We make small components for hobby electronics on our own lines and tooling. We now want to sell a complete aircraft: an FPV racing quadcopter, flown through goggles from its own camera. Our buyers race at club level, usually on grass, and crash most weekends. They want to fly out of the box and to repair the craft beside the track with hand tools. Tooling is acceptable where the volume carries it, and we can buy in whatever the trade already makes well.

The craft must take the pack that club pilots already own, with its usual plug, and any video antenna with the standard thread. Pilots set the camera's angle by hand between heats. The craft travels in a case with its propellers and antennas off.

| Need | Target or limit |
|---|---|
| Yearly volume | 10,000 |
| Class | 210 mm between diagonal rotor axes |
| Mass ready to fly | 520 g |
| Thrust | 8 N from each rotor |
| Top speed | 80 km/h |
| Flight time | 0.14 h at a mean 130 W |
| Battery | 14.8 V, 1.3 Ah, 40C; 72 x 34 x 29 mm; XT60 plug |
| Video antenna | SMA, 1/4-36 |
| Size without propellers and antennas | 200 x 200 x 115 mm |
| Camera tilt | level to 40 degrees up, in steps of 10 degrees or less, without tools |
| Fall | 1 m onto hard ground; only propellers may break |
| Repair | motor, motor controller, propeller or control antenna changed alone, without soldering |
| Use | outdoors, -10 to 40 °C |
| Factory cost | 110 euros, without the pilot's transmitter |

## Design

**Eight newtons inside a 210 mm square**

The diagonal puts neighbouring rotor axes 210/√2 = 148.5 mm apart. The front propellers must also pass the nose, which I want about 14 mm wide, so their radius can't exceed 67 mm. I take 64 mm. Neighbouring tips then pass 20.5 mm apart.

In still air, 8 N from that disc needs at least 8^1.5/√(2 × 1.225 × 0.01287) = 127 W. A propeller of 51 mm radius would need 160 W, so it loses.

A bought 2,500 rpm/V outrunner gives 3.8 mN m/A. At 20 A that is 0.076 N m, or about 207 W at 26,000 rpm. The propeller must therefore reach 62% of the ideal, which is believable but has to be measured. With about 90 mm of pitch the air leaves at up to 39 m/s, against the 22 m/s of 80 km/h. The drive is direct, on two 3 x 7 x 3 bearings. The M5 studs are handed against the spin, so each propeller tightens itself and goes on by hand.

Four motors at full throttle draw 80 A, and the pack is rated for 1.3 × 40 = 52 A. Full throttle is for seconds only, and as the brief gives no higher rating for bursts, I must ask the buyer whether these packs allow it at all. The flight controller reads the current from a shunt on the main board and takes all four throttles back together, down to 52 A, before the pack overheats, after a time to be tested.

**Where the battery goes**

The battery is the heaviest single thing aboard. Under the craft it would be low, but the base plate stands 24 mm above the floor and the pack is 29 mm thick. Longer legs would snap sooner. I put the pack on top, with its middle 2.4 mm ahead of the rotors' centre, and accept the high mass.

The control boards go beneath it, in and just ahead of a flat body 16 mm high. Flight controller, video overlay and video transmitter lie one behind another on a main board. Stacked as a tower they would lift the battery by up to 12 mm and bury the lower two.

**One plate, and what it is made of**

The arms and base are one 3 mm plate. Separate arms could be changed singly, but each needs a lapped joint and more screws. The price of my choice is that a broken arm costs the whole plate.

Carbon laminate is the obvious sheet. Eight plates of it would eat too much of 110 euros, so only the base plate is carbon. The other seven are phenolic laminate, which has about a sixth of the stiffness. The rear arm is weakest beside its slot, where 17 mm of width remains 60 mm from the motor: 8 × 60.5/(17.1 × 3²/6) = 19 MPa. Phenolic breaks at about 100 MPa and carbon at perhaps 600, so thrust alone breaks neither. Stiffness and falls decide. In phenolic, with 8 GPa, a 70 mm free length and about 20 mm of width, the motor would rise some 2.5 mm at full thrust. The gyro could see this as shake, and a hard fall on one corner would break such an arm. Carbon brings the rise down to about 0.4 mm. The plate's press-in threads are steel, as the fibres would wear a brass knurl smooth.

All eight plates are routed. This needs no tooling and allows late changes, but every tab needs relieved corners of 0.8 mm radius for the cutter.

Side plates, battery deck and bulkhead lock together by tabs, with two turned aluminium cross bars under the deck. Six standoffs and an aluminium portal join the base to the body cover.

**What touches the ground first**

Each motor sits in a nylon guard with a looped skid under it. Two of the motor's four M3 screws clamp it straight to the plate, and the other two hold the guard, so a creeping moulding can't loosen a motor. A polycarbonate helmet covers the camera. An extruded aluminium nose bracket carries the headlight and the helmet's chin.

At 10,000 craft a year injection moulds pay, most of all for the 40,000 guards. Most moulded walls have 0.7 degrees of draft. Nylon grows with damp and heat, so the body walls' outer eyes are slots; the one at the tail has 0.9 mm of extra length.

**A camera that clicks**

A clamped pivot needs a tool and slips in a crash. Instead, the cradle turns on two brass bushes and a bronze leaf rides on a toothed sector, with 9-degree steps from 9 down to 45 up.

The leaf is 15 x 0.4 mm and free over 11.5 mm, so it gives about 17 N/mm. At 0.65 mm of preload it presses with 11 N, which holds about 0.1 N m on the steep side of the teeth, the side that carries the camera's weight. Camera and cradle are some 11 g, roughly 8 mm ahead of the axis, so they stay put up to about 115 g of shock.

The helmet's side screws enter the same bushes, and the camera stays in place when the helmet comes off.

**Antennas that give way**

The two control whips lean 42.5 degrees to either side, 85 degrees apart, so one of them usually lies well for the transmitter. Rigid mounts would break. Each whip pivots between two squeezed O-rings and folds more than 90 degrees both ways. At 80 km/h the wind turns it with about 0.0034 N m, and I estimate the friction at 0.013 N m, still to be tested.

**Current and cables**

The main board carries the battery current in copper planes to two pin sockets for each motor controller, and a third socket carries the signal. It also makes 12 V and 5 V. A moulded tray supports it all round and leaves room for the solder joints. The carbon base plate conducts, so on every board live copper stops at least 0.5 mm short of screws and nuts, and the controllers' spacers are soldered to pads that join nothing else. The joints between the motors' windings and leads lie only 0.1 mm above the plate, so the motors are bought with these joints sleeved.

Controllers plug in on slotted pins, and motors on 2 mm bullets with a loop in their leads. The whips' coaxial leads slide through slit grommets. Camera, headlight and tail light have plugs.

A fuse that trips drops the craft, but without one a short can set the pack alight. The main board's inlet therefore has a 100 A fuse, ahead of the battery's socket and under the video transmitter, which lets the 80 A of full throttle pass. It is soldered in, so a blown one can't be changed beside the track. It can't cut a short in the pack's own leads, plug or socket, so there the risk of fire remains. A clip that keeps these leads off the rear blades has to be added. Pulling the pack's plug is the hard stop, but the rear blades turn close beside it, so the pilot first stops the motors by radio. The flight controller also stops them when the signal has been lost for a second.

**Building and mending it**

Inserts, tray and main board go onto the base plate first, then controllers and modules, portal and standoffs, motors and guards. The nose and headlight follow, then walls, tail light and cover. The cage is closed round the deck and camera, and the helmet, access panel and video antenna finish the craft. Propellers and battery go on last.

For service, the chin screw and eight screws from below free the whole top, apart from three plugged leads.

**Against the brief**

The model that follows still lacks the plate thickness and the skids that a fall asks for, and this holds up its release.

- Class: met, 210 mm.
- Mass: missed. I estimate 563 g against 520 g, to be weighed. The base plate has about 127 cm² of sheet; carbon, at 1.6 g/cm³ against phenolic's 1.4, accounts for some 8 g of this at 3 mm, and each further millimetre would add 20 g. Thinner parts would break sooner, so will the buyer accept all this?
- Thrust and top speed: to be tested.
- Flight time: 14.8 × 1.3/130 = 0.148 h, but only by emptying the pack. Leaving a fifth in it gives 0.118 h, so I count this as missed. Pack and mean power are given, so will 0.118 h do for the buyer?
- Battery and video antenna: met. The pack fits between side plates 39 mm apart, and the plug and thread are standard.
- Size: met, 181.5 x 181.5 x 102 mm.
- Tilt: met, seven positions from -9 to 45 degrees.
- Fall: missed. It brings 0.563 × 9.81 × 1 = 5.5 J, possibly onto one corner. A phenolic arm that breaks at about 100 MPa would take 42 N and bend 13 mm, which stores only 0.3 J. Carbon, with six times the stiffness and breaking at perhaps 600 MPa, stores six times as much, still under 2 J, and the skid can't be counted on for the rest. So 3 mm of carbon won't do alone. Thickness and skids have to be worked out together, for the fall of a craft that a thicker plate makes heavier, and then tested; it will cost more.
- Repair: met, as all four come off by screws, plugs or hand, the antenna together with its holder.
- Temperature: to be tested, chiefly the pack at -10 °C.
- Damp: open. The boards are partly exposed to wet grass and have no coating in the model, so one must be chosen and tested.
- Cost: not shown yet. It is served by the seven other plates in phenolic, bought motors and radio parts, and moulded parts at this volume. With the base plate in carbon, the sum must still be worked out against 110 euros.

Two more weak spots remain. The front blades pass the helmet's chin by less than 3 mm, I estimate, so flexing arms matter there; the gap must be worked out along with the plate's thickness, and the chin made narrower if they can touch. At 45 degrees the lens rim stands about 3 mm ahead of the window's sides, so a strike there can reach it, and the helmet must be drawn further forward beside the lens.

design.py (build123d, millimetres) builds the pieces and their assembly, and ends with product, the parts list, where each made piece names the folder of its shop programs. Its other words: bodies: what moves as one, the first standing still; joins: how the copies of a body hold; joints: a tree, each at 0 in the pose drawn; holds_by: the pair that keeps a setting, or hand, or load; flexible: thin and springy; stops: copies that meet at the end of a range; cables: drawn only; order: each copy with the way it comes from, and how far; show: about six seconds of the product at work; bends: pressed aside as the other moves; in_place: wound, tied or threaded where it sits; yearly: how many are made in a year; spec: the ratings, loads, sizes and flows of such a product; drives: what moves each axis; balances: it walks, flies, swims or balances. Part 1 of 3:

FILE: design.py
"""210 mm FPV racing quadcopter. The nose points to -y; left and right are the craft's own, so its left is +x."""

from functools import cache
from math import acos, atan2, cos, degrees, hypot, radians, sin, sqrt, tan

from build123d import *


# ---------------------------------------------------------------- general
M2, M2_CLEAR, M2_CORE, M2_PILOT, M2_SINK = 2, 2.2, 1.6, 1.7, 4.5  # thread, clearance, tapping hole, pilot in plastic, countersink
M3, M3_CLEAR, M3_SINK, M3_HEAD_ROOM = 3, 3.3, 5.5, 6.2
NUT_FLATS, NUT_H, NUT_COLLAR = 4, 1.6, 0.6
INSERT_HOLE, INSERT_KNURL, INSERT_FLANGE_D, INSERT_FLANGE_T = 3.1, 3.2, 4.2, 0.6  # the plate's threads
DRAFT = 0.7  # degrees, on moulded walls
TAB_PLAY, LEAD_IN = 0.1, 0.4
RELIEF = 0.8  # radius at the root of a routed tab
UP = (Align.CENTER, Align.CENTER, Align.MIN)
DOWN = (Align.CENTER, Align.CENTER, Align.MAX)
SIDES = (-1, 1)

# ---------------------------------------------------------------- rotors
DIAGONAL = 210
MOTOR_XY = DIAGONAL / 2 / sqrt(2)
CORNERS = [(-1, -1), (1, -1), (1, 1), (-1, 1)]  # front right, front left, rear left, rear right
BLADE_ANGLES = [-49, 49, -51, 51]
# Of the standard 16 x 19 cross, one pair of screws clamps the motor straight to the plate and the other holds the guard
CLAMP_HOLES, GUARD_HOLES = [(s * 8, 0) for s in SIDES], [(0, s * 9.5) for s in SIDES]
MOTOR_HOLES = CLAMP_HOLES + GUARD_HOLES
BELL_D, MOTOR_H, BASE_H = 27.2, 15.5, 3
STATOR_D, STATOR_Z, STATOR_H, TEETH, POLES = 22, 5.8, 4, 12, 14
AIR_GAP, MAGNET_T, RING_Z, RING_TOP, BELL_TOP = 0.2, 1.5, 4.7, 10.3, 13.5
TUBE_D, TUBE_H = 9, 11.5
SHAFT_D, BEARING_D, BEARING_H, RACE_D = 3, 7, 3, 4.3  # bearing 683
BEARING_Z = (1, TUBE_H - BEARING_H)
CLIP_GROOVE, CLIP_T = 2.3, 0.6
LEAD_ANGLE, LEAD_R, LEAD_Z = 45, 10.5, 1.1  # where the phase leads leave the stator, to one side of the diagonal
PHASE_D, PHASE_PITCH, PHASE_BEND = 1.8, 1.9, 5.5  # AWG 20 in silicone
STUD_D, STUD_L = 5, 7  # M5 propeller thread
HUB_D, HUB_H, HUB_DOME, HUB_BELT = 10, 13.5, 6, 4
HUB_NUT_D, HUB_NUT_L, HUB_THREAD_L, HUB_NUT_WAIST = 7, 10.5, 9, (3.9, 5.1)
BLADE_EDGE = 0.55  # a land that the melt fills
# radius, leading edge and trailing edge across the blade, their heights over the seat, thickness over the chord and belly under it; about 90 of pitch
BLADE = [(3.4, 3.2, -3.2, 6.4, 1.4, 3.2, 1.6), (6, 3.4, -4, 6.3, 0.8, 2.7, 0.9), (9, 4, -4.8, 6.4, 0.3, 2.4, 0.5),
         (14, 5, -6.2, 6.7, -0.4, 2.0, 0.2), (22, 6, -7.6, 6.8, -0.6, 1.7, 0), (32, 6.2, -8, 6.8, 0.6, 1.5, 0),
         (42, 5.6, -7.4, 6.8, 2.2, 1.35, 0), (50, 4.8, -6.2, 6.7, 3.5, 1.2, 0), (56, 3.8, -4.6, 6.6, 4.5, 1.1, 0),
         (60.5, 2.7, -2, 6.5, 5.4, 1.0, 0), (64, 1.4, 0, 6.4, 6.1, 0.8, 0)]

# ---------------------------------------------------------------- motor guard and skid
GUARD_R, GUARD_BORE_R, GUARD_FLAT, GUARD_END, GUARD_H = 16.8, 14.9, 16.5, 6.5, 12.5
GUARD_FLOOR_R, GUARD_FLOOR_T, GUARD_SKIRT, GUARD_CHAMFER = 15.3, 2, 2.2, 1.4
SKID_W, SKID_SHIFT, SKID_RIB_H = 6.3, 0.8, 7
SKID_LEG = [(16.5, 0), (14.5, -11.5), (10.7, -19.3)]  # outer edge, as an arc; heights from the guard's floor
SKID_FOOT = (4.4, 7.4)
SKID_CROTCH = (2.6, -8)
SKID_LEG_INSIDE = [(14.1, -2.1), (12.2, -11.5), (8.3, -17.9)]
SKID_WINDOW_TIP, SKID_BRIDGE = ((7, -18.4), (5.9, -17.4)), (4.2, -6.5)
GROOVE_R, GROOVE_DEPTH, GROOVE_PITCH, HEEL_GROOVE_L, TOE_GROOVE_L = 0.55, 0.35, 1.6, 15.5, 7.2

# ---------------------------------------------------------------- bottom plate and lower body
PLATE_Z, PLATE_T = 24, 3
PLATE_TOP = PLATE_Z + PLATE_T
ARM_TIP_R, SHAFT_HOLE = 14.6, 7
NOTCH_X, NOTCH_Y, FRONT_Y, FRONT_X, TAIL_X, TAIL_Y = 8, -73.6, -79, 14.5, 15.5, 80
PLATE_HALF = [(NOTCH_X, NOTCH_Y), (NOTCH_X, FRONT_Y), (FRONT_X, -78), (MOTOR_XY, -76), (MOTOR_XY, -66), (27, -43),
              (27, 8.5), (81.5, 67), (67, 81.5), (TAIL_X, 34), (TAIL_X, TAIL_Y)]
FRONT_SLOT, REAR_SLOT_R, ARM_SLOT = (27, -62), 51, (21, 8)
WINDOWS = [(-18, 14, 40), (52, 16, 8)]  # y, width, length; under the access panel
PANEL_T, PANEL_W, PANEL_Y = 1.5, 27, (-42, 60)
PANEL_SCREWS = [(s * 10.4, y) for y in (-34, 31) for s in SIDES]
DOUBLER_T, DOUBLER_END = 2.5, -54
NOSE_SCREWS = [(s * 10, y) for y in (-69.8, -63.8) for s in SIDES]
BODY_H, COVER_T = 16, 1.5
COVER_Z = PLATE_TOP + BODY_H
COVER_TOP = COVER_Z + COVER_T
POST_D, POST_X, POST_YS, TAIL_POST = 4.5, 17, (-12, 9), (9.5, 66)
RAIL_POSTS = [(s * POST_X, y) for y in POST_YS for s in SIDES]
TAIL_POSTS = [(s * TAIL_POST[0], TAIL_POST[1]) for s in SIDES]
POSTS = RAIL_POSTS + TAIL_POSTS
POST_THREAD_L, POST_DRILL_L, POST_CHAMFER = 6.5, 8.2, 0.2
WALL_LINE = [(21, -25.7), (25.3, 8), (25.3, 15), (15, 25.3), (15, 73.4)]  # its outer face
WALL_T, WALL_EYE_D, WALL_EYE_H, WALL_NOTCH = 1.8, 7.4, 2, (12.4, 27.2, 3.6)
WALL_SWELL = 0.008  # nylon grows with damp and heat
COVER_HALF = [(18, -33), (21, -27), (25.3, 8), (25.3, 19), (21.5, 33), (15, 40), (15, TAIL_Y)]
PORTAL_Y, PORTAL_DEPTH, PORTAL_W, PORTAL_POST, PORTAL_BEAM = -29, 6, 36.4, 1.8, 2.7
PORTAL_FOOT_X, PORTAL_FOOT_H, PORTAL_SCREW_X, PORTAL_WAIST = 22.5, 3.5, 11.5, 3.5
PORTAL_FILLET = 1.3  # inside corners

# ---------------------------------------------------------------- nose and headlight
FACE_Y, FACE_Z, FACE_TILT = -81, 27.7, 12  # middle of the headlight; it looks down
FACE = Plane(origin=(0, FACE_Y, FACE_Z), x_dir=(1, 0, 0), z_dir=(0, -cos(radians(FACE_TILT)), -sin(radians(FACE_TILT))))
NOSE_W, NOSE_T, FACE_HALF, LIGHT_SPAN = 14.2, 5.5, 19.7, 25.2
NOSE_HEAD = [(-80, 48.4), (-80, 56.5), (-63, 57.5), (-57, 54.5), (-57, 50.6), (-74, 50.6)]
NOSE_NECK, FORK_W, FORK_Y, FORK_R = 15.5, 9.2, -75, 2.6
FOOT_X, FOOT_T, FOOT_Y, FOOT_FILLET = 13, 2.8, (-78.4, -60.5), 3
FOOT_TOP = PLATE_Z - DOUBLER_T
FOOT_HALF = [(NOSE_W / 2, FOOT_Y[0]), (10.5, -77.6), (FOOT_X, -75), (FOOT_X, FOOT_Y[1])]
LENS_W, RIM_T, LENS_FLANGE_W, LENS_FLANGE_T = 8.8, 1.2, 10.4, 1
LENS_SEAT_W, LENS_SEAT_DEPTH = 11.2, 1.15  # room for the gate's stub
LIGHT_POCKET_W, LIGHT_POCKET_DEPTH, LIGHT_BOARD_W, LIGHT_BOARD_T = 7.6, 4.1, 7.2, 1
LIGHT_SCREW_V, LIGHT_WIRE_V, LIGHT_NOTCH_W, LED_VS = 1.5, 13.4, 5, (8.3, -5.7)
PLUG_HOLE_V, PLUG_HOLE_D = 12.2, 7.5  # passes the lamp's plug
LIGHT_COVER_DEPTH, LIGHT_COVER_T, LIGHT_COVER_V, BOSS_D = 8.5, 1.4, (-1.3, 20.3), 4.2
CHIN_Z, CHIN_SEAT, CHIN_THREAD_L = 54, -86.4, 6

# ---------------------------------------------------------------- battery cage
SIDE_X, SIDE_T = 21.5, 2
SIDE_IN = SIDE_X - SIDE_T
SIDE_TOP = 74
SIDE_OUTLINE = [(-45, 60.3), (-45, SIDE_TOP), (37.5, SIDE_TOP), (37.5, 56), (29.5, COVER_TOP), (-9, COVER_TOP), (-22, 60.3)]
SIDE_SLOTS, SIDE_SLOT_Z, SIDE_SLOT = (-17, 12), 67, (21, 4.5)
RAIL_W, RAIL_H, RAIL_Y, RAIL_SCREW_YS = 5, 6, (-16, 28), (-4, 24)
RAIL_SCREW_Z = COVER_TOP + RAIL_H / 2
DECK_Z, DECK_T, DECK_Y, DECK_TABS, DECK_TAB_L = 57.5, 1.5, (-45, 31), (-2.5, 23.5), 4
DECK_TOP = DECK_Z + DECK_T
WHIP_Y = 30
CROSS_BARS = [(y, DECK_Z - POST_D / 2) for y in (-9, 21.5)]
COAX_HOLE, COAX_THROAT, GROMMET_FLANGE = (35, 59.5), 2.4, (4.2, 0.8)  # a keyhole, open to the rear edge
BULKHEAD_Y, BULKHEAD_T, BULKHEAD_TOP, BULKHEAD_R = -42, 2, 89.3, 5
BULKHEAD_TAB_Z, BULKHEAD_TAB_L, BULKHEAD_FOOT_W = 67, 5, 14
BATTERY, BATTERY_R, MAT = (34, 72, 29), 3, (28, 28, 1.6)
MAT_PITCH, MAT_R = 36, 3
BATTERY_Y = BULKHEAD_Y + BULKHEAD_T + MAT[2] + BATTERY[1] / 2
BATTERY_END = BATTERY_Y + BATTERY[1] / 2
BATTERY_Z = DECK_TOP + MAT[2]
STRAP_Y, STRAP_W, STRAP_T = 10.5, 16, 1.2

# ---------------------------------------------------------------- camera; its sizes are taken from the tilt axis
PIVOT_Y, PIVOT_Z, TILT_DOWN, TILT_UP = -59, 75, 9, 45
CAMERA_W, CAMERA_BACK, CAMERA_T, CAMERA_SCREWS, LENS_D, LENS_REACH = 20, 3, 4, 16, 14, 22
CAMERA_PLUG, PLUG_WINDOW, LEAD_SLIT = (4.4, -4.6), (5.2, 3.2), 2
CRADLE_W, CRADLE_H, CRADLE_T, BARREL_D, BARREL_L = 23.2, 21, 1.5, 5.2, 3.6
SECTOR_ROOT, SECTOR_TIP, SECTOR_W, TOOTH_STEP, DETENT_ANGLE = 9.6, 10.25, 2.4, 9, -22.5
STEEP_FLANK, NOSE_CONTACT = 2.6, 41  # degrees of each step for the flank that holds the camera up; where the leaf's nose bears on it
STOP_X, STOP_Z, LUG_L, LUG_TIP, LUG_ROOT = 10, 1, 8.5, 1.6, 7.5
CRADLE_RIB_X, CRADLE_RIB_T = 10.5, 1.6
BUSH_L, BUSH_FLANGE, BUSH_HOLE, BUSH_PRESS, KNURL_END = 6, (4.5, 0.7), 3.5, 0.04, 2.6
JOURNAL_D, JOURNAL_BORE = 3, 3.2
MOUNT_X, MOUNT_TOP, MOUNT_ARM_H, MOUNT_T = 14.4, 4, 10, 2
MOUNT_BACK = BULKHEAD_Y - PIVOT_Y
HOOP_Y, HOOP_BOTTOM, HOOP_BAR, HOOP_X = (-4.5, 3), -15, 1.8, 11.7
HOOP_TAPER = 3  # the mould's halves shut along the hoop's edges
SHELF_Z, SHELF_T, SHELF_Y, TOWER_X = 13.3, 1.7, 4.2, (9, 8)
MOUNT_SCREWS, MOUNT_BOSS_L = [(-11.2, 1.7), (11.2, 1.7)], 4.6
LEAF_SEAT, LEAF_SEAT_Z, LEAF_SCREW_Z, LEAF_RIB_T = 11.7, 8, 10.5, 1.4
LEAF_T, LEAF_W, LEAF_R, LEAF_TOP, LEAF_TAIL, LEAF_PRELOAD = 0.4, 15, 0.8, 13, 2.8, 0.65

# ---------------------------------------------------------------- helmet
# height, half width, front, and where the section is widest
HELMET = [(46, 8.6, -87, -75), (52, 9.4, -86.9, -74.5), (57, 10.5, -86.6, -72.5), (62, 12, -86, -67.5),
          (67, 14.4, -85, -60), (72, 16.9, -83.8, -52.5), (77, 18.4, -82.3, -48.5), (81.5, 19, -80.6, -46),
          (86, 18.5, -78.4, -42), (90, 17.2, -75.8, -36), (94, 15, -72.4, -29.5), (97.6, 11.9, -67.6, -24),
          (100.4, 7.6, -60.2, -21), (102.2, 2.2, -46, -20)]
HELMET_FULL, HELMET_T, HELMET_TOP = 2.3, 1.5, 101.8
HELMET_CHIN = (-83.5, 48.6)  # the rim sweeps up from here, clear of the front propellers
HELMET_RIM = [HELMET_CHIN, (-81.3, 50), (-79.8, 53.5), (-77.6, 58.2), (-72.5, 64.5), (-65.5, 69.2), (-58.2, 71.6), (-55.7, 75), (-55, 81),
              (-52.5, 87), (-43, 93), (-33, 98.5), (-29.6, 102.2)]
WINDOW_W, WINDOW_Z, WINDOW_FLARE, WINDOW_BLEND = 17.6, (58.4, 95.9), 22, 0.8
CEILING_Z, EAR_X, EAR_D, HEAD_SEAT_D = 98.5, 18.4, 4.4, 3.9
TOP_SCREWS = [(0, -52.5, 100.5), (-5, -44.6, 100), (5, -44.6, 100)]  # x, y, seat
TOP_POST_D = 4.2

# ---------------------------------------------------------------- antennas
WHIP_X, WHIP_Z, WHIP_LEAN = 29.4, 68.5, 42.5
WHIP_D, WHIP_TIP, WHIP_OFFSET, WHIP_SEAT = 2.9, 85, 3.5, 7.6
BRACKET_T, FORK_GAP, FORK_DEPTH, PRONGS, PRONG_TAPER, PIVOT_SINK = 5.5, 4.4, 5.6, (-5.8, 4.4), (1.1, 2.6), 3.8
BRACKET_FOOT, BRACKET_TOP, BRACKET_KNEE, BRACKET_SCREW_Z, BRACKET_HOLE_L, PEG_D, PEG_Z = 49.5, 69.6, (23.3, 51.8), 60.8, 4.6, 3, 54.5
TONGUE_T, SHOULDER, HOLDER_W, HOLDER_Y, HOLDER_R = 2.9, 3, 6, (-3.4, 6.2), 1.5
RING_BORE, RING_CORD, SPIGOT_D, SPIGOT_H = 3.5, 1, 3.7, 0.65  # an O-ring is stretched over each spigot, and the fork squeezes it by a quarter
HOLDER_NECK, HOLDER_END, NECK_D, HOLDER_BEADS = 9.4, 13.4, 4.6, [(5.1, 9.9, 11.5), (5.4, 12.2, 13.4)]  # beads: diameter, from, to
COAX_D, COAX_SLOT, COAX_PLUG, COAX_SOCKET_D = 1.1, 2.2, (2, 1.2, 2.4), 1.5  # MHF4 plug: across, high, tail; it passes the holder's slot
SMA_Y, SMA_D, SMA_PITCH, SMA_FLATS, SMA_L, SMA_PLUG_Z = 68, 6.35, 0.706, 8, 9, 49  # SMA, 1/4-36
SMA_HOLE, SMA_KEY, SMA_WASHER_D, SMA_WASHER_T = 6.5, 2.7, 10.2, 0.5  # the key is the flat on the jack's thread, from the axis
SMA_TURN, SMA_CRIMP = 45, (4.5, 5)  # the pigtail's way from the front; its crimp's length, and depth under the cover
DOME_R, DOME_T, DOME_BAND, DOME_TOP, DOME_BOTTOM = 17, 1, (118.3, 121.7), 130.7, 112.5
STEM_D, FERRULE_D, FERRULE_Z, LOBE_Z = 4, 4.7, 107, 118

# ---------------------------------------------------------------- boards and plugs
SPACER_H, SPACER_D, MAIN_T, MODULE_T = 5, 4, 1.6, 1.2
TRAY_T, TRAY_FLOOR, TRAY_RIM, TRAY_PAD_D, TRAY_SPINE = 1.6, 1, 0.9, 5, 4
TRAY_PEGS, TRAY_PEG_HOLE = [(10, -44.5), (20, 16.5)], 2.5  # they locate the tray on the plate and the board on the tray
MAIN_Z = PLATE_TOP + TRAY_T
MAIN_TOP = MAIN_Z + MAIN_T
MODULE_Z = MAIN_TOP + SPACER_H
MODULE_TOP = MODULE_Z + MODULE_T
BOARD_X, BOARD_R = 14, 1
MAIN_HALF = [(7.8, -66), (7.8, -72.5), (BOARD_X, -72.5), (BOARD_X, 13), (24.3, 13), (31.5, 20.2), (20.2, 31.5),
             (12.5, 23.8), (12.5, 63.4)]
FC_Y, FC_SCREWS = (-52, -16), [(0, -48.5), (-11, -19.5), (11, -19.5)]
OSD_Y, OSD_SCREWS = (-14.5, 13), [(0, 9.5)]
OSD_SWITCH, SWITCH_HOLE = (8, 9.5), 3.5  # a pen reaches the overlay's switch from under the access panel
VTX_Y, VTX_SCREWS, MODULE_W = (15.5, 44.5), [(s * 9, y) for y in (19, 41) for s in SIDES], 24
VTX_SWITCH, VTX_SWITCH_SIZE, VTX_PLUG_X = (-1.7, 40.5), (7, 4.6), 4  # set through a window of the body cover
STACK_SCREWS = FC_SCREWS + OSD_SCREWS + VTX_SCREWS
INLET_SCREWS = [(s * 9.3, 59.6) for s in SIDES]  # behind the battery's socket
BOARD_SCREWS = STACK_SCREWS + INLET_SCREWS
HEADER_YS, HEADER, HEADER_PITCH, HEADER_BASE = (-20.5, -10, 30), (10.6, 3.2), 1.27, 1.5  # 2 x 8 poles
GH, GH_BORE, GH_DEPTH, GH_PROUD = (8.25, 4.25, 4.1), (5.6, 2.8), 3.2, 2.4  # JST GH, four poles
MAIN_SOCKETS = [(0, -62.3), (0, -55.5), (-1.5, 60.3)]  # headlight, camera, tail light
FC_SOCKET_X, FC_SOCKET_Y = 9.2, -51.2
XT60, XT60_Y, XT60_PITCH, XT60_TAIL_D, XT60_PIN_D, XT60_DEPTH = (15.6, 8.1, 16), 52, 7.2, 4.3, 3.5, 7.5  # XT60
XT60_GRIP = 16  # the sheathed plug, whose grip stands above the rear blades
FUSE, FUSE_Y = (10.5, 7, 4), 37.5  # under the video transmitter, ahead of the battery's socket
ESC_Z, ESC_T, ESC_W, ESC_X, ESC_NOSE_W = 31, 1, 20.8, (-2.7, 39.3), 15.2  # x runs outward from its pins
FRONT_ESC, REAR_ESC_R = (11.3, -64), 33
PIN_YS, PIN_D, PIN_SOCKET_D, PIN_COLLAR_D, PIN_SOCKET_L = (-5, 0, 5), 2, 2.6, 3.2, 2.8  # 2 mm slotted pins
ESC_SCREWS = [(34.4, s * 7.7) for s in SIDES]
BULLET_YS, BULLET_D, BULLET_L, BULLET_SINK, BULLET_PLUG = (-3.5, 0, 3.5), 2.7, 7, 0.15, (3.2, 4.5)  # 2 mm bullets
BULLET_Z = ESC_T + BULLET_D / 2 - BULLET_SINK
SOCKET_COVER_X, SOCKET_COVER_W, SOCKET_COVER_H, SOCKET_COVER_EAR = 30.4, 21.6, 3.7, 0.9
SLEEVE_X, SLEEVE_T, SLEEVE_OVER, SLEEVE_UNDER = (4.2, 30), 0.3, 1.8, 1
RECEIVER, RECEIVER_Y, RECEIVER_PORT = (26, 24, 8), 24, (7, 2.5)  # its antenna sockets lie behind the deck
TAIL_LENS_Y, TAIL_LENS, TAIL_LENS_T, TAIL_TAB = 74, (30, BODY_H, 8), 1.4, (8, 2, COVER_T)
TAIL_TAB_X, TAIL_TAB_W = 9.5, 4  # the two upper tabs, either side of the antenna's jack
TAIL_LEAD_X, TAIL_LEAD_PITCH, TAIL_LEAD_Y, HEAD_LEAD_PITCH = -4, 2, -3.8, 2.4  # holes for the lights' leads
TAIL_BOARD, TAIL_BOARD_SEAT, TAIL_SCREW_X = (26, 12, 1), 2, 9.7


# ================================================================ places and small helpers
def mirrored(half):
    """A whole outline from its half at +x."""
    return half + [(-x, y) for x, y in reversed(half)]


def lean(height, angle=DRAFT):
    return height * tan(radians(angle))


def middle(span):
    return (span[0] + span[1]) / 2


def length(span):
    return span[1] - span[0]


def spot(place, *point):
    """Where a point of a placed piece lies."""
    return tuple((place * Pos(*point)).position)


def way(place, *direction):
    return tuple(Vector(spot(place, *direction)) - place.position)


def on_face(v, w=0):
    """(y, z) of a point v up the headlight's face and w in front of it."""
    return spot(FACE.location, 0, v, w)[1:]


def behind_face(z):
    """(y, z) on the back of the nose's slab."""
    y0, z0 = on_face(0, -NOSE_T)
    return y0 - lean(z - z0, FACE_TILT), z


def on_whip(across, along):
    """(x, z) from the whip's pivot."""
    return spot(Rot(0, WHIP_LEAN, 0), across, 0, along)[::2]


def ceiling(y):
    """Height of the helmet's flat ceiling, which has draft."""
    return CEILING_Z + lean(y - TOP_SCREWS[0][1])


def fold_angle(reach):
    """How far a whip folds until its holder's shoulder, reach wide on that side, lies on the prongs, or on the web below them."""
    corner = 0 if reach > FORK_DEPTH else HOLDER_R - sqrt(HOLDER_R**2 - (FORK_GAP / 2 - HOLDER_W / 2 + HOLDER_R) ** 2)
    return degrees(atan2(SHOULDER, reach - corner) + acos(BRACKET_T / 2 / hypot(SHOULDER, reach - corner)))


GUARD_AT = [Pos(x * MOTOR_XY, y * MOTOR_XY, PLATE_Z) * Rot(0, 0, degrees(atan2(y, x))) for x, y in CORNERS]
MOTOR_AT = [guard * Pos(0, 0, PLATE_T) for guard in GUARD_AT]
WINDINGS_AT = [motor * Rot(0, 0, x * y * LEAD_ANGLE) for motor, (x, y) in zip(MOTOR_AT, CORNERS)]
PROP_AT = [Pos(x * MOTOR_XY, y * MOTOR_XY, PLATE_TOP + MOTOR_H) * Rot(0, 0, a) for (x, y), a in zip(CORNERS, BLADE_ANGLES)]
ESC_AT = [Pos(x * FRONT_ESC[0], FRONT_ESC[1], ESC_Z) * Rot(0, 0, 90 - 90 * x) if y < 0
          else Rot(0, 0, 90 - 45 * x) * Pos(REAR_ESC_R, 0, ESC_Z) for x, y in CORNERS]
MOTOR_SCREW_XY = [spot(motor, *hole)[:2] for motor in MOTOR_AT for hole in MOTOR_HOLES]
ESC_SCREW_XY = [spot(esc, *hole)[:2] for esc in ESC_AT for hole in ESC_SCREWS]
PIN_XY = [spot(esc, 0, y)[:2] for esc in ESC_AT for y in PIN_YS]
PORTAL_FEET = [(s * PORTAL_FOOT_X, PORTAL_Y) for s in SIDES]
PORTAL_TOPS = [(s * PORTAL_SCREW_X, PORTAL_Y) for s in SIDES]
SUNK_FROM_BELOW = BOARD_SCREWS + POSTS + ESC_SCREW_XY + PORTAL_FEET
PLATE_INSERTS = NOSE_SCREWS + PANEL_SCREWS
PIVOT_AT = Pos(0, PIVOT_Y, PIVOT_Z)
WHIP_AT = [Pos(s * WHIP_X, WHIP_Y, WHIP_Z) * Rot(0, s * WHIP_LEAN, 0) for s in SIDES]
TAIL_AT = Pos(0, TAIL_LENS_Y, PLATE_TOP + BODY_H / 2) * Rot(-90, 0, 0)
SOCKET_AT = [Pos(x, y, MAIN_TOP) for x, y in MAIN_SOCKETS]
FC_SOCKET_AT = [Pos(s * FC_SOCKET_X, FC_SOCKET_Y + GH[2], MODULE_TOP + GH[1] / 2) * Rot(90, 0, 0) for s in SIDES]
PLUG_AT = [*SOCKET_AT, FC_SOCKET_AT[1]]
PORT_AT = [Pos(s * RECEIVER_PORT[0], RECEIVER[1] / 2, RECEIVER_PORT[1]) * Rot(-90, 0, 0) for s in SIDES]  # on the receiver
RECEIVER_AT = Pos(0, RECEIVER_Y, COVER_TOP)
CRIMP_AT = Rot(0, 0, SMA_TURN) * Pos(0, 0, -SMA_CRIMP[1]) * Rot(90, 0, 0)  # on the antenna's jack
STOP_Y = (CRADLE_T + MOUNT_TOP * sin(radians(TILT_UP))) / cos(radians(TILT_UP))
LUG_TOP = (STOP_Z - LUG_L * sin(radians(TILT_DOWN))) / cos(radians(TILT_DOWN))
FOLD = (-fold_angle(HOLDER_Y[1]), fold_angle(-HOLDER_Y[0]))


def rounded_outline(points, radius):
    with BuildSketch() as outline:
        Polygon(*points, align=None)
        fillet(outline.vertices(), radius)
    return outline.sketch


def make_bottom_plate():
    with BuildPart() as plate:
        with BuildSketch() as outline:
            Polygon(*mirrored(PLATE_HALF), align=None)
            with GridLocations(2 * MOTOR_XY, 2 * MOTOR_XY, 2, 2):
                Circle(ARM_TIP_R)
            fillet([v for v in outline.vertices() if abs(v.X) < MOTOR_XY + ARM_TIP_R - 0.01 and v.X != ARM_TIP_R - MOTOR_XY], 1.6)
            with Locations(*[(s * FRONT_SLOT[0], FRONT_SLOT[1]) for s in SIDES]):
                SlotOverall(*ARM_SLOT, mode=Mode.SUBTRACT)
            with PolarLocations(REAR_SLOT_R, 2, 45, 180):
                SlotOverall(*ARM_SLOT, mode=Mode.SUBTRACT)
            for y, width, long in WINDOWS:
                with Locations((0, y)):
                    RectangleRounded(width, long, 3, mode=Mode.SUBTRACT)
            with Locations((0, TAIL_LENS_Y + TAIL_TAB[1] / 2)):
                SlotCenterToCenter(TAIL_TAB[0], TAIL_TAB[1] + 2 * TAB_PLAY, mode=Mode.SUBTRACT)
        extrude(amount=PLATE_T)
        with GridLocations(2 * MOTOR_XY, 2 * MOTOR_XY, 2, 2):
            Hole(SHAFT_HOLE / 2)
        with Locations(OSD_SWITCH):
            Hole(SWITCH_HOLE / 2)
        with Locations(*TRAY_PEGS):
            Hole(TRAY_PEG_HOLE / 2)
        with Locations(*MOTOR_SCREW_XY):
            Hole(M3_CLEAR / 2)
        with Locations(*[(x, y, PLATE_T) for x, y in PLATE_INSERTS]):
            CounterBoreHole(INSERT_HOLE / 2, INSERT_FLANGE_D / 2 + TAB_PLAY, INSERT_FLANGE_T)
        with Locations(*[Pos(x, y) * Rot(180, 0, 0) for x, y in SUNK_FROM_BELOW]):
            CounterSinkHole(M2_CLEAR / 2, M2_SINK / 2, counter_sink_angle=90)
    return plate.part


def make_nose_doubler():
    with BuildPart() as doubler:
        extrude(rounded_outline(mirrored([*PLATE_HALF[:3], (FRONT_X, -61), (9, DOUBLER_END)]), 1.6), amount=DOUBLER_T, dir=(0, 0, 1))
        with Locations(*NOSE_SCREWS):
            Hole(M2_CLEAR / 2)
    return doubler.part


def make_access_panel():
    with BuildPart() as panel:
        with BuildSketch():
            with Locations((0, middle(PANEL_Y))):
                RectangleRounded(PANEL_W, length(PANEL_Y), 5)
        extrude(amount=PANEL_T)
        with Locations(*PANEL_SCREWS):
            Hole(M2_CLEAR / 2)
    return panel.part


def make_body_cover():
    with BuildPart() as cover:
        with BuildSketch():
            add(rounded_outline(mirrored(COVER_HALF), 2))
            for at, (wide, long, *_) in (((0, XT60_Y), XT60), (VTX_SWITCH, VTX_SWITCH_SIZE)):
                with Locations(at):
                    RectangleRounded(wide + 1, long + 1, 1.6, mode=Mode.SUBTRACT)
            with Locations(*[(s * TAIL_TAB_X, TAIL_LENS_Y + TAIL_TAB[1] / 2) for s in SIDES]):
                SlotCenterToCenter(TAIL_TAB_W, TAIL_TAB[1] + 2 * TAB_PLAY, mode=Mode.SUBTRACT)
        extrude(amount=COVER_T)
        with Locations(*POSTS, *PORTAL_TOPS):
            Hole(M2_CLEAR / 2)
        with BuildSketch(Plane.XY.shift_origin((0, SMA_Y))) as jack_hole:  # SMA bulkhead hole, with the flat that keeps the jack from turning
            Circle(SMA_HOLE / 2)
            split(bisect_by=Plane.XZ.offset(-SMA_KEY - TAB_PLAY))
            fillet([v for v in jack_hole.vertices() if v.Y > 0], RELIEF)
        extrude(amount=COVER_T, mode=Mode.SUBTRACT)
    return cover.part


def side_plate(side):
    """Drawn in y and z of the craft, from its inner face outward; the screws are sunk in the outer face."""
    with BuildPart() as plate:
        with BuildSketch() as outline:
            add(rounded_outline(SIDE_OUTLINE, 1.6))
            with Locations(COAX_HOLE):
                Circle(PEG_D / 2 + TAB_PLAY, mode=Mode.SUBTRACT)
                Rectangle(2 * PEG_D, COAX_THROAT, align=(Align.MIN, Align.CENTER), mode=Mode.SUBTRACT)
            fillet([v for v in outline.vertices().group_by(Axis.X)[-1] if abs(v.Y - COAX_HOLE[1]) < COAX_THROAT / 2 + TAB_PLAY], LEAD_IN)
            with Locations(*[(y, SIDE_SLOT_Z) for y in SIDE_SLOTS]):
                SlotOverall(*SIDE_SLOT, mode=Mode.SUBTRACT)
            with Locations(*[(y, DECK_Z + DECK_T / 2) for y in DECK_TABS]):
                SlotCenterToCenter(DECK_TAB_L, DECK_T + 2 * TAB_PLAY, mode=Mode.SUBTRACT)
            with Locations((BULKHEAD_Y + BULKHEAD_T / 2, BULKHEAD_TAB_Z)):
                SlotCenterToCenter(BULKHEAD_TAB_L, BULKHEAD_T + 2 * TAB_PLAY, rotation=90, mode=Mode.SUBTRACT)
        extrude(amount=SIDE_T, dir=(0, 0, 1))
        with Locations(*CROSS_BARS, (WHIP_Y, BRACKET_SCREW_Z)):
            Hole(M2_CLEAR / 2)
        with Locations((WHIP_Y, PEG_Z)):
            Hole(PEG_D / 2 + TAB_PLAY)
        with Locations(*[(y, RAIL_SCREW_Z, SIDE_T) for y in RAIL_SCREW_YS]):
            CounterSinkHole(M2_CLEAR / 2, M2_SINK / 2, counter_sink_angle=90)
        if side < 0:
            mirror(about=Plane.YZ, mode=Mode.REPLACE)
    return plate.part


def make_left_side_plate():
    return side_plate(1)


def make_right_side_plate():
    return side_plate(-1)


def make_battery_deck():
    with BuildPart() as deck:
        with BuildSketch():
            with Locations((0, middle(DECK_Y))):
                RectangleRounded(2 * SIDE_IN, length(DECK_Y), 2)
            with Locations(*[(0, y) for y in DECK_TABS]):
                Rectangle(2 * SIDE_X, DECK_TAB_L)
                with GridLocations(2 * SIDE_IN, DECK_TAB_L + 2 * RELIEF, 2, 2):
                    Circle(RELIEF, mode=Mode.SUBTRACT)
            with Locations(*[(s * (BATTERY[0] / 2 + 3), STRAP_Y) for s in SIDES]):
                RectangleRounded(6, STRAP_W + 2 * RELIEF, RELIEF, mode=Mode.SUBTRACT)  # the strap's notches
            with Locations((0, BULKHEAD_Y + BULKHEAD_T / 2)):
                SlotCenterToCenter(BULKHEAD_FOOT_W, BULKHEAD_T + 2 * TAB_PLAY, mode=Mode.SUBTRACT)
        extrude(amount=DECK_T)
    return deck.part


def make_bulkhead():
    """Drawn in x and z of the craft, from its rear face forward."""
    shoulder, foot = SIDE_TOP + TAB_PLAY, BULKHEAD_FOOT_W / 2
    with BuildPart() as bulkhead:
        with BuildSketch() as outline:
            Polygon(*mirrored([(foot, DECK_Z), (foot, DECK_TOP), (14, DECK_TOP), (SIDE_IN, 62), (SIDE_IN, shoulder),
                               (SIDE_X, shoulder), (SIDE_X, BULKHEAD_TOP)]), align=None)
            fillet(outline.vertices().group_by(Axis.Y)[-1], BULKHEAD_R)
            with Locations((0, BULKHEAD_TAB_Z)):
                Rectangle(2 * SIDE_X, BULKHEAD_TAB_L)
                with GridLocations(2 * SIDE_IN, BULKHEAD_TAB_L + 2 * RELIEF, 2, 2):
                    Circle(RELIEF, mode=Mode.SUBTRACT)
            with Locations(*[(s * x, z) for s in SIDES for x, z in ((SIDE_IN, shoulder - RELIEF), (foot + RELIEF, DECK_TOP))]):
                Circle(RELIEF, mode=Mode.SUBTRACT)
        extrude(amount=BULKHEAD_T)
        with Locations(*[Pos(x, PIVOT_Z + z) * Rot(180, 0, 0) for x, z in MOUNT_SCREWS]):
            CounterSinkHole(M2_CLEAR / 2, M2_SINK / 2, counter_sink_angle=90)
    return bulkhead.part


def make_battery_mat():
    with BuildPart() as mat:
        with BuildSketch():
            RectangleRounded(*MAT[:2], MAT_R)
        extrude(amount=MAT[2])
    return mat.part


# ================================================================ aluminium
def nose_profile():
    """The extruded section of the nose bracket, as (y, z)."""
    foot_z = FOOT_TOP - FOOT_T
    return [on_face(FACE_HALF), *NOSE_HEAD, on_face(NOSE_NECK, -NOSE_T), behind_face(FOOT_TOP), (FOOT_Y[1], FOOT_TOP),
            (FOOT_Y[1], foot_z), behind_face(foot_z), on_face(-FACE_HALF, -NOSE_T), on_face(-FACE_HALF)]


def make_nose_bracket():
    foot_z, side = FOOT_TOP - FOOT_T, NOSE_W / 2
    with BuildPart() as nose:
        with BuildSketch(Plane.YZ):
            Polygon(*nose_profile(), align=None)
        extrude(amount=FOOT_X, both=True)
        with BuildSketch(Plane.XZ) as front:  # only the foot keeps the full width
            Polygon(*mirrored([(side, 0), (side, foot_z), (FOOT_X, foot_z), (FOOT_X, FOOT_TOP), (side, FOOT_TOP), (side, PIVOT_Z)]), align=None)
            fillet([v for v in front.vertices() if abs(v.Y - foot_z) < 0.01 and abs(v.X) < FOOT_X - 1], FOOT_FILLET)
        extrude(amount=100, mode=Mode.INTERSECT)
        with BuildSketch():
            for s in SIDES:
                Polygon(*[(s * x, y) for x, y in [*FOOT_HALF[:3], (FOOT_X, -90), (side, -90)][::s]], align=None)
        extrude(amount=FOOT_TOP, dir=(0, 0, 1), mode=Mode.SUBTRACT)
        with BuildSketch(Plane.XY.offset(FACE_Z + NOSE_NECK)):
            with Locations((0, FORK_Y)):
                RectangleRounded(FORK_W, 30, FORK_R, align=(Align.CENTER, Align.MIN))
        extrude(amount=20, mode=Mode.SUBTRACT)
        with BuildSketch(FACE):  # the round lower end
            with Locations((0, -LIGHT_SPAN / 2)):
                Rectangle(2 * FOOT_X, NOSE_W, align=(Align.CENTER, Align.MAX))
                Circle(side, mode=Mode.SUBTRACT)
        extrude(amount=-NOSE_T, mode=Mode.SUBTRACT)
        for width, depth in ((LENS_SEAT_W, LENS_SEAT_DEPTH), (LIGHT_POCKET_W, LIGHT_POCKET_DEPTH)):
            with BuildSketch(FACE):
                SlotCenterToCenter(LIGHT_SPAN, width, rotation=90)
            extrude(amount=-depth, mode=Mode.SUBTRACT)
        for v, d in ((LIGHT_SCREW_V, M2_CLEAR), (PLUG_HOLE_V, PLUG_HOLE_D)):
            with Locations(FACE.location * Pos(0, v)):
                Hole(d / 2, NOSE_T + 1)
        with Locations(*[Pos(x, y, foot_z) * Rot(180, 0, 0) for x, y in NOSE_SCREWS]):
            Cylinder(M2_CLEAR / 2, FOOT_T, align=DOWN, mode=Mode.SUBTRACT)
            Cone(M2_CLEAR / 2, M2_SINK / 2, (M2_SINK - M2_CLEAR) / 2, align=DOWN, mode=Mode.SUBTRACT)
        with Locations(Pos(0, NOSE_HEAD[0][0], CHIN_Z) * Rot(90, 0, 0)):
            Hole(M2 / 2, CHIN_THREAD_L)
    return nose.part


def portal_outline():
    """Seen from the front, standing on z = 0."""
    out, inside, end = PORTAL_W / 2, PORTAL_W / 2 - PORTAL_POST, PORTAL_FOOT_X + PORTAL_DEPTH / 2
    with BuildSketch() as outline:
        Polygon(*mirrored([(inside, BODY_H - PORTAL_BEAM), (inside, 0), (end, 0), (end, PORTAL_FOOT_H), (out, PORTAL_FOOT_H), (out, BODY_H)]), align=None)
        fillet([v for v in outline.vertices() if v.Y > 0 and abs(v.X) < end], PORTAL_FILLET)
    return outline.sketch


def make_portal():
    with BuildPart() as portal:
        with BuildSketch(Plane.XZ):
            add(portal_outline())
        extrude(amount=PORTAL_DEPTH / 2, both=True)
        with BuildSketch():
            SlotCenterToCenter(2 * PORTAL_FOOT_X, PORTAL_DEPTH)
        extrude(amount=BODY_H, mode=Mode.INTERSECT)
        with Locations((0, PORTAL_DEPTH / 2 - PORTAL_WAIST, PORTAL_FOOT_H + PORTAL_FILLET)):  # the posts stand back from beam and feet
            Box(2 * PORTAL_W, PORTAL_DEPTH, BODY_H - PORTAL_BEAM - PORTAL_FOOT_H - 2 * PORTAL_FILLET, align=(Align.CENTER, Align.MAX, Align.MIN), mode=Mode.SUBTRACT)
        with Locations(*[(x, 0) for x, _ in PORTAL_FEET + PORTAL_TOPS]):
            Hole(M2 / 2)
    return portal.part


def tapped_bar(long):
    with BuildPart() as bar:
        Cylinder(POST_D / 2, long, align=UP)
        chamfer(bar.edges().filter_by(GeomType.CIRCLE), POST_CHAMFER)
        with Locations(Pos(0, 0, long), Rot(180, 0, 0)):
            Hole(M2 / 2, POST_THREAD_L)
            Hole(M2_CORE / 2, POST_DRILL_L)
    return bar.part


def make_standoff():
    return tapped_bar(BODY_H)


def make_cross_bar():
    return tapped_bar(2 * SIDE_IN)


def make_cage_rail():
    with BuildPart() as rail:
        with Locations((0, middle(RAIL_Y))):
            Box(RAIL_W, length(RAIL_Y), RAIL_H)
        with Locations(*[(0, y) for y in POST_YS]):
            Hole(M2_CLEAR / 2)
        with Locations(*[Pos(0, y) * Rot(0, 90, 0) for y in RAIL_SCREW_YS]):
            Hole(M2 / 2)
    return rail.part


# ================================================================ motor guard; +x points outward along the diagonal
def skid_window(side):
    """The opening in the skid, from one side in to its middle; its draft runs on under the floor."""
    (tip, turn), reach = SKID_WINDOW_TIP, 2 * GUARD_R
    with BuildPart() as window:
        with BuildSketch(Plane.XY.offset(-reach)):
            with BuildLine():
                Line((0, SKID_LEG_INSIDE[0][1]), SKID_LEG_INSIDE[0])
                ThreePointArc(*SKID_LEG_INSIDE)
                ThreePointArc(SKID_LEG_INSIDE[2], tip, turn)
                Polyline(turn, SKID_BRIDGE, (0, SKID_BRIDGE[1]))
                mirror(about=Plane.YZ)
            make_face()
            offset(amount=lean(reach), kind=Kind.INTERSECTION)
        extrude(amount=reach, taper=DRAFT)
    return Pos(SKID_SHIFT, 0) * Rot(0, 0, 90 - 90 * side) * Rot(90, 0, 0) * window.part


def skid():
    """Two legs that meet in a bridge; three grooves run inside each leg and over each toe."""
    toe, heel = (SKID_FOOT[1], -PLATE_Z), (SKID_FOOT[0], -PLATE_Z)
    with BuildPart() as legs:
        with BuildSketch(Plane.XZ):
            with BuildLine():
                ThreePointArc(*SKID_LEG)
                Polyline(SKID_LEG[2], toe, heel, SKID_CROTCH, (0, SKID_CROTCH[1]), (0, 0), SKID_LEG[0])
            make_face()
        extrude(amount=SKID_W, both=True)
        with BuildSketch(Plane.YZ):
            Polygon(*mirrored([(SKID_W / 2 - lean(PLATE_Z), -PLATE_Z), (SKID_W / 2, 0)]), align=None)
        extrude(amount=GUARD_R, mode=Mode.INTERSECT)
        for (x0, z0), (x1, z1), side, long in ((heel, SKID_CROTCH, -1, HEEL_GROOVE_L), (toe, SKID_LEG[2], 1, TOE_GROOVE_L)):
            with Locations(Pos(x0, 0, z0) * Rot(0, degrees(atan2(x1 - x0, z1 - z0)), 0) * Pos(side * (GROOVE_R - GROOVE_DEPTH), 0, -1)):
                with GridLocations(0, GROOVE_PITCH, 1, 3):
                    Cylinder(GROOVE_R, long + 1, align=UP, mode=Mode.SUBTRACT)
        mirror(about=Plane.YZ)
    return legs.part


def guard_profile(near, far):
    """The wall's outside in section: undercut at the floor, rounded at the top."""
    ends = [(near, -GUARD_SKIRT), (far - GUARD_CHAMFER, -GUARD_SKIRT), (far, 0), (far - lean(GUARD_H), GUARD_H)]
    ends += [(near + lean(GUARD_H), GUARD_H), (near, 0)] if near else [(0, GUARD_H)]
    with BuildSketch() as profile:
        Polygon(*ends, align=None)
        fillet(profile.vertices().group_by(Axis.Y)[-1].sort_by(Axis.X)[-1], 0.6)
        if near:
            fillet(profile.vertices().group_by(Axis.Y)[-1].sort_by(Axis.X)[0], 2)
    return profile.sketch


def make_motor_guard(countersunk=True):
    with BuildPart() as guard:
        with BuildSketch(Plane.XZ):
            add(guard_profile(0, GUARD_R))
        revolve(axis=Axis.Z)
        for s in SIDES:  # the wall is round at the corner, and runs on flat toward front and side
            with Locations(Rot(0, 0, s * 45) * Pos(GUARD_R / 2, s * GUARD_END / 2)):
                Box(GUARD_R, GUARD_END, 3 * GUARD_H)
        for s in SIDES:
            with BuildSketch(Plane.XZ.rotated((0, 0, s * 45)).offset(-2 * GUARD_R)):
                add(guard_profile(-GUARD_END, GUARD_FLAT))
            extrude(amount=4 * GUARD_R, mode=Mode.INTERSECT)
        with BuildSketch(Plane((SKID_SHIFT + SKID_LEG[0][0], 0, 0), x_dir=(0, 1, 0), z_dir=(1, 0, lean(1)))) as rib:  # the outer leg runs on up the wall
            Polygon(*mirrored([(SKID_W / 2, 0), (SKID_W / 2 - lean(SKID_RIB_H), SKID_RIB_H)]), align=None)
            fillet(rib.vertices().group_by(Axis.Y)[-1], 2.6)
        extrude(amount=2, dir=(-1, 0, 0))
        Cone(GUARD_BORE_R, GUARD_BORE_R + lean(GUARD_H), GUARD_H, align=UP, mode=Mode.SUBTRACT)
        Cone(GUARD_FLOOR_R - 0.4, GUARD_FLOOR_R, GUARD_SKIRT, align=DOWN)
        with Locations((SKID_SHIFT, 0)):
            add(skid())
        for s in SIDES:
            add(skid_window(s), mode=Mode.SUBTRACT)
        for holes, d in ((CLAMP_HOLES, M3_HEAD_ROOM), (GUARD_HOLES, M3_CLEAR)):
            with Locations(*holes):
                Hole(d / 2, GUARD_SKIRT)
        if countersunk:
            with Locations(*[Pos(x, y, -GUARD_FLOOR_T) * Rot(180, 0, 0) for x, y in GUARD_HOLES]):
                CounterSinkHole(M3_CLEAR / 2, M3_SINK / 2, GUARD_FLOOR_T, 90)
    return guard.part


# ================================================================ propellers; z = 0 is the seat
def blade_section(radius, lead, trail, lead_z, trail_z, thick, belly):
    """Cambered on top, with a narrow land at both edges; flat underneath, but for the root, which swells into the hub."""
    land = BLADE_EDGE / 2
    nose = (lead + 0.12 * (trail - lead), lead_z + land)
    crown = ((lead + trail) / 2, (lead_z + trail_z) / 2 + land + 1.7 * (thick - BLADE_EDGE))
    keel = ((lead + trail + BLADE_EDGE) / 2, (lead_z + trail_z) / 2 - land - 2 * belly)
    with BuildSketch(Plane.YZ.offset(radius)) as section:
        with BuildLine():
            Line((lead, lead_z + land), (lead, lead_z - land))
            Bezier((lead, lead_z - land), keel, (trail + BLADE_EDGE, trail_z - land))
            Polyline((trail + BLADE_EDGE, trail_z - land), (trail, trail_z - land), (trail, trail_z + land))
            Bezier((trail, trail_z + land), crown, nose, (lead, lead_z + land))
        make_face()
    return section.sketch


def propeller(hand):
    waist = HUB_H - HUB_DOME
    waist_r = HUB_D / 2 - lean(waist - HUB_BELT)
    with BuildPart() as prop:
        loft([blade_section(*station) for station in BLADE])
        add(prop.part.rotate(Axis.Z, 180))
        with BuildSketch(Plane.XZ):
            with BuildLine():
                Polyline((0, HUB_H), (0, 0), (HUB_D / 2 - lean(HUB_BELT), 0), (HUB_D / 2, HUB_BELT), (waist_r, waist))
                Spline((waist_r, waist), (0.7 * waist_r, waist + 0.72 * HUB_DOME), (0, HUB_H), tangents=((-lean(1), 1), (-1, 0)))
            make_face()
        revolve(axis=Axis.Z)
        add(make_hub_nut(bored=False), mode=Mode.SUBTRACT)
        if hand < 0:
            mirror(about=Plane.XZ, mode=Mode.REPLACE)
    return prop.part


def make_anticlockwise_propeller():
    return propeller(1)


def make_clockwise_propeller():
    return propeller(-1)


# ================================================================ lower body mouldings
def body_wall(side):
    """Drawn from its top edge, z = 0, down. Its eyes slip over three standoffs; the outer two are slots."""
    eyes = [(x, y) for x, y in POSTS if x > 0]
    with BuildPart() as wall:
        with BuildSketch():
            with BuildLine():
                Polyline(*WALL_LINE)
                offset(amount=WALL_T, side=Side.LEFT, kind=Kind.INTERSECTION)
            make_face()
        extrude(amount=BODY_H, dir=(0, 0, -1), taper=DRAFT)
        with BuildSketch():
            for x, y in eyes:
                reach = (WALL_LINE[-1][0] if y > WALL_LINE[3][1] else WALL_LINE[0][0] + (y - WALL_LINE[0][1]) / 8) - WALL_T / 2
                slack, bore = 2 * WALL_SWELL * abs(y - POST_YS[1]), POST_D + 2 * TAB_PLAY
                with Locations((x, y)):
                    SlotOverall(WALL_EYE_D + slack, WALL_EYE_D, rotation=90)
                    Rectangle(reach - x, WALL_EYE_D + slack, align=(Align.MIN, Align.CENTER))
                    SlotOverall(bore + slack, bore, rotation=90, mode=Mode.SUBTRACT)
        extrude(amount=-WALL_EYE_H)
        with Locations((0, middle(WALL_NOTCH), -BODY_H)):  # the main board's ear passes under it
            Box(4 * SIDE_X, length(WALL_NOTCH), WALL_NOTCH[2], align=UP, mode=Mode.SUBTRACT)
        if side < 0:
            mirror(about=Plane.YZ, mode=Mode.REPLACE)
    return wall.part


def make_left_body_wall():
    return body_wall(1)


def make_right_body_wall():
    return body_wall(-1)


def make_board_tray():
    """Insulates the main board from the plate and carries it all round; the solder joints lie in its pockets."""
    outline = rounded_outline(mirrored(MAIN_HALF), BOARD_R)
    y, wide, long = WINDOWS[1]
    with BuildPart() as tray:
        extrude(outline, amount=TRAY_T, dir=(0, 0, 1))
        with BuildSketch(Plane.XY.offset(TRAY_FLOOR)):
            offset(outline, amount=-TRAY_RIM)
            with Locations(*BOARD_SCREWS, *TRAY_PEGS):
                Circle(TRAY_PAD_D / 2, mode=Mode.SUBTRACT)
            Rectangle(TRAY_SPINE, 2 * TAIL_Y, mode=Mode.SUBTRACT)  # under the signal sockets
            with Locations((0, y)):
                RectangleRounded(wide + 2 * TRAY_RIM, long + 2 * TRAY_RIM, 3 + TRAY_RIM, mode=Mode.SUBTRACT)
        extrude(amount=TRAY_T, dir=(0, 0, 1), mode=Mode.SUBTRACT)
        with BuildSketch():
            with Locations((0, y)):
                RectangleRounded(wide, long, 3)  # under the battery socket's tails
        extrude(amount=TRAY_T, mode=Mode.SUBTRACT)
        with Locations(*BOARD_SCREWS):
            Hole(M2_CLEAR / 2 + TAB_PLAY)
        with Locations(OSD_SWITCH):
            Hole(SWITCH_HOLE / 2)
        with Locations(*[(x, y, -MAIN_T) for x, y in TRAY_PEGS]):
            Cylinder(TRAY_PEG_HOLE / 2 - TAB_PLAY, TRAY_T + 2 * MAIN_T, align=UP)
        chamfer(tray.edges().group_by(Axis.Z)[0] + tray.edges().group_by(Axis.Z)[-1], LEAD_IN)
    return tray.part


def socket_channels():
    with BuildPart() as channels:
        with BuildSketch(Plane.YZ.offset(ESC_X[1] - BULLET_L - TAB_PLAY)):
            with Locations(*[(y, BULLET_Z - ESC_T) for y in BULLET_YS]):
                Circle(BULLET_D / 2 + 0.05)
                Rectangle(BULLET_D + 0.1, BULLET_Z - ESC_T, align=(Align.CENTER, Align.MAX))
            split(bisect_by=Plane.XZ, keep=Keep.BOTTOM)
        extrude(amount=BULLET_L + 2)
    return channels.part

def socket_cover_body():
    with BuildPart() as body:
        with BuildSketch():
            with Locations((middle((SOCKET_COVER_X, ESC_X[1])), 0)):
                RectangleRounded(ESC_X[1] - SOCKET_COVER_X, SOCKET_COVER_W, 1)
        extrude(amount=SOCKET_COVER_H, taper=3)
    return body.part


def make_socket_cover():
    """Lies over the three bullet sockets of a speed controller and traps its two nuts."""
    with BuildPart() as cover:
        add(socket_cover_body())
        add(socket_channels(), mode=Mode.SUBTRACT)
        with BuildSketch(Plane.XY.offset(SOCKET_COVER_EAR)):
            with Locations(*ESC_SCREWS):
                RegularPolygon(NUT_FLATS / 2 + TAB_PLAY / 2, 6, major_radius=False)
        extrude(amount=SOCKET_COVER_H, mode=Mode.SUBTRACT)
        with BuildSketch():  # the screws' holes are open to the sides
            with Locations(*[(x, s * SOCKET_COVER_W / 2) for s, (x, _) in zip(SIDES, ESC_SCREWS)]):
                SlotCenterToCenter(SOCKET_COVER_W - 2 * ESC_SCREWS[1][1], M2_CLEAR, rotation=90)
        extrude(amount=SOCKET_COVER_H, mode=Mode.SUBTRACT)
    return cover.part


# ================================================================ lights; the headlight's pieces are drawn on its face
def make_headlight_rim():
    with BuildPart() as rim:
        with BuildSketch():
            with Locations((0, -LIGHT_SPAN / 2)):
                Circle(NOSE_W / 2)
                Rectangle(NOSE_W, FACE_HALF + LIGHT_SPAN / 2, align=(Align.CENTER, Align.MIN))
            SlotCenterToCenter(LIGHT_SPAN, LENS_W + TAB_PLAY, rotation=90, mode=Mode.SUBTRACT)
        extrude(amount=RIM_T)
        chamfer(rim.faces().sort_by(Axis.Z)[-1].outer_wire().edges(), 0.25)
    return rim.part


def make_headlight_lens():
    """Its flange is bonded under the rim, and clears the floor of its pocket."""
    with BuildPart() as lens:
        for width, thick in ((LENS_FLANGE_W, -LENS_FLANGE_T), (LENS_W - TAB_PLAY, RIM_T)):
            with BuildSketch():
                SlotCenterToCenter(LIGHT_SPAN, width, rotation=90)
            extrude(amount=thick)
    return lens.part


def make_light_cover():
    """A channel behind the headlight, from its back, z = 0, forward to the nose bracket."""
    with BuildPart() as cover:
        with BuildSketch():
            with Locations((0, middle(LIGHT_COVER_V))):
                Rectangle(NOSE_W, length(LIGHT_COVER_V))
        extrude(amount=LIGHT_COVER_DEPTH, taper=DRAFT)
        with BuildSketch(Plane.XY.offset(LIGHT_COVER_T)):
            Rectangle(NOSE_W - 2 * LIGHT_COVER_T - 0.2, 4 * FACE_HALF)
        extrude(amount=LIGHT_COVER_DEPTH, taper=-DRAFT, mode=Mode.SUBTRACT)
        with Locations((0, LIGHT_SCREW_V)):
            Cone(BOSS_D / 2, BOSS_D / 2 - lean(LIGHT_COVER_DEPTH), LIGHT_COVER_DEPTH, align=UP)
        with Locations((0, LIGHT_SCREW_V, LIGHT_COVER_DEPTH)):
            Hole(M2_PILOT / 2, 6.3)
        with BuildSketch():  # the leads are laid into this notch
            with Locations((0, LIGHT_COVER_V[1])):
                SlotCenterToCenter(2 * (LIGHT_COVER_V[1] - LIGHT_WIRE_V), LIGHT_NOTCH_W, rotation=90)
        extrude(amount=LIGHT_COVER_T, mode=Mode.SUBTRACT)
        with BuildSketch(Plane.YZ):  # follows the bracket's neck
            _, v, w = FACE.to_local_coords(Vector(0, *NOSE_HEAD[-1]))
            Polygon((NOSE_NECK - TAB_PLAY, LIGHT_COVER_DEPTH), (v - TAB_PLAY, w + NOSE_T + LIGHT_COVER_DEPTH), (v, LIGHT_COVER_DEPTH), align=None)
        extrude(amount=NOSE_W, both=True, mode=Mode.SUBTRACT)
    return cover.part


def make_tail_lens():
    """A cap from its rim, z = 0, rearward; its tabs stand in slots of bottom plate and body cover."""
    wide, high, deep = TAIL_LENS
    with BuildPart() as lens:
        with BuildSketch():
            RectangleRounded(wide, high, 2.5)
        extrude(amount=deep, taper=DRAFT)
        fillet(lens.edges().group_by(Axis.Z)[-1], 1.8)
        for x, side, width in ((0, 1, TAIL_TAB[0]), *[(s * TAIL_TAB_X, -1, TAIL_TAB_W) for s in SIDES]):
            with Locations((x, side * high / 2)):
                Box(width, 2 * TAIL_TAB[2], TAIL_TAB[1], align=UP)
        with BuildSketch():
            RectangleRounded(wide - 2 * TAIL_LENS_T, high - 2 * TAIL_LENS_T, 1.2)
        extrude(amount=deep - TAIL_LENS_T, taper=DRAFT, mode=Mode.SUBTRACT)
        with Locations(*[(s * TAIL_SCREW_X, 0, TAIL_BOARD_SEAT) for s in SIDES]):
            Cone(BOSS_D / 2 - 0.1, BOSS_D / 2, deep - TAIL_LENS_T - TAIL_BOARD_SEAT, align=UP)
            Cylinder(M2_PILOT / 2, deep - TAIL_LENS_T - TAIL_BOARD_SEAT, align=UP, mode=Mode.SUBTRACT)
    return lens.part


# ================================================================ helmet; drawn in the craft's frame, moulded along y
def helmet_section(z, half, front, widest):
    turns = [radians(a) for a in (90, 80, 66, 50, 34, 20, 9)]
    side = [(half * sin(t) ** (2 / HELMET_FULL), widest + (front - widest) * max(cos(t), 0) ** (2 / HELMET_FULL)) for t in turns]
    points = [*side, (0, front), *[(-x, y) for x, y in reversed(side)]]
    arch = Edge.make_spline([Vector(x, y, z) for x, y in points], parameters=[-90, -80, -66, -50, -34, -20, -9, 0, 9, 20, 34, 50, 66, 80, 90])
    return Face(Wire([arch, Edge.make_line(arch @ 1, arch @ 0)]))


def helmet_plane(z):
    """A plane that is z high over the middle top screw and rises to the rear by the draft."""
    return Plane((0, TOP_SCREWS[0][1], z), x_dir=(1, 0, 0), z_dir=(0, -lean(1), 1))


@cache
def helmet_skin():
    with BuildPart() as skin:
        loft([helmet_section(*row) for row in HELMET])
        split(bisect_by=helmet_plane(HELMET_TOP), keep=Keep.BOTTOM)
    return skin.part


@cache
def helmet_room():
    """The hollow, less the ears' pads and the chin's boss."""
    rows = []
    for k, (z, half, front, widest) in enumerate(HELMET[:-1]):
        below, above = HELMET[max(k - 1, 0)], HELMET[k + 1]
        wall = [HELMET_T * hypot(1, (above[i] - below[i]) / (above[0] - below[0])) for i in (1, 2)]
        rows.append((z - (k == 0), half - wall[0], front + wall[1], widest + 1))
    with BuildPart() as room:
        loft([helmet_section(*row) for row in rows])
        split(bisect_by=helmet_plane(CEILING_Z), keep=Keep.BOTTOM)
        for s in SIDES:
            with BuildSketch(Plane.XZ.offset(-PIVOT_Y - 4)):
                with Locations((s * (MOUNT_X + 0.1 + 3), PIVOT_Z + 0.4)):
                    Rectangle(6, 5.4)
            extrude(amount=18, taper=-DRAFT, mode=Mode.SUBTRACT)
        with Locations(Pos(0, NOSE_HEAD[0][0], CHIN_Z) * Rot(90, 0, 0)):
            Cone(2.3, 2.45, 8, align=UP, mode=Mode.SUBTRACT)
    return room.part


@cache
def helmet_front():
    """All that lies ahead of the helmet's rear edge."""
    far = 45
    chin = (HELMET_CHIN[0] - far, HELMET_CHIN[1] - lean(far, 3.5))
    with BuildPart() as front:
        with BuildSketch(Plane.YZ):
            with BuildLine():
                Spline(*HELMET_RIM)
                Polyline(HELMET_RIM[-1], (HELMET_RIM[-1][0], HELMET_TOP + far), (chin[0], HELMET_TOP + far), chin, HELMET_CHIN)
            make_face()
        extrude(amount=far, both=True)
    return front.part
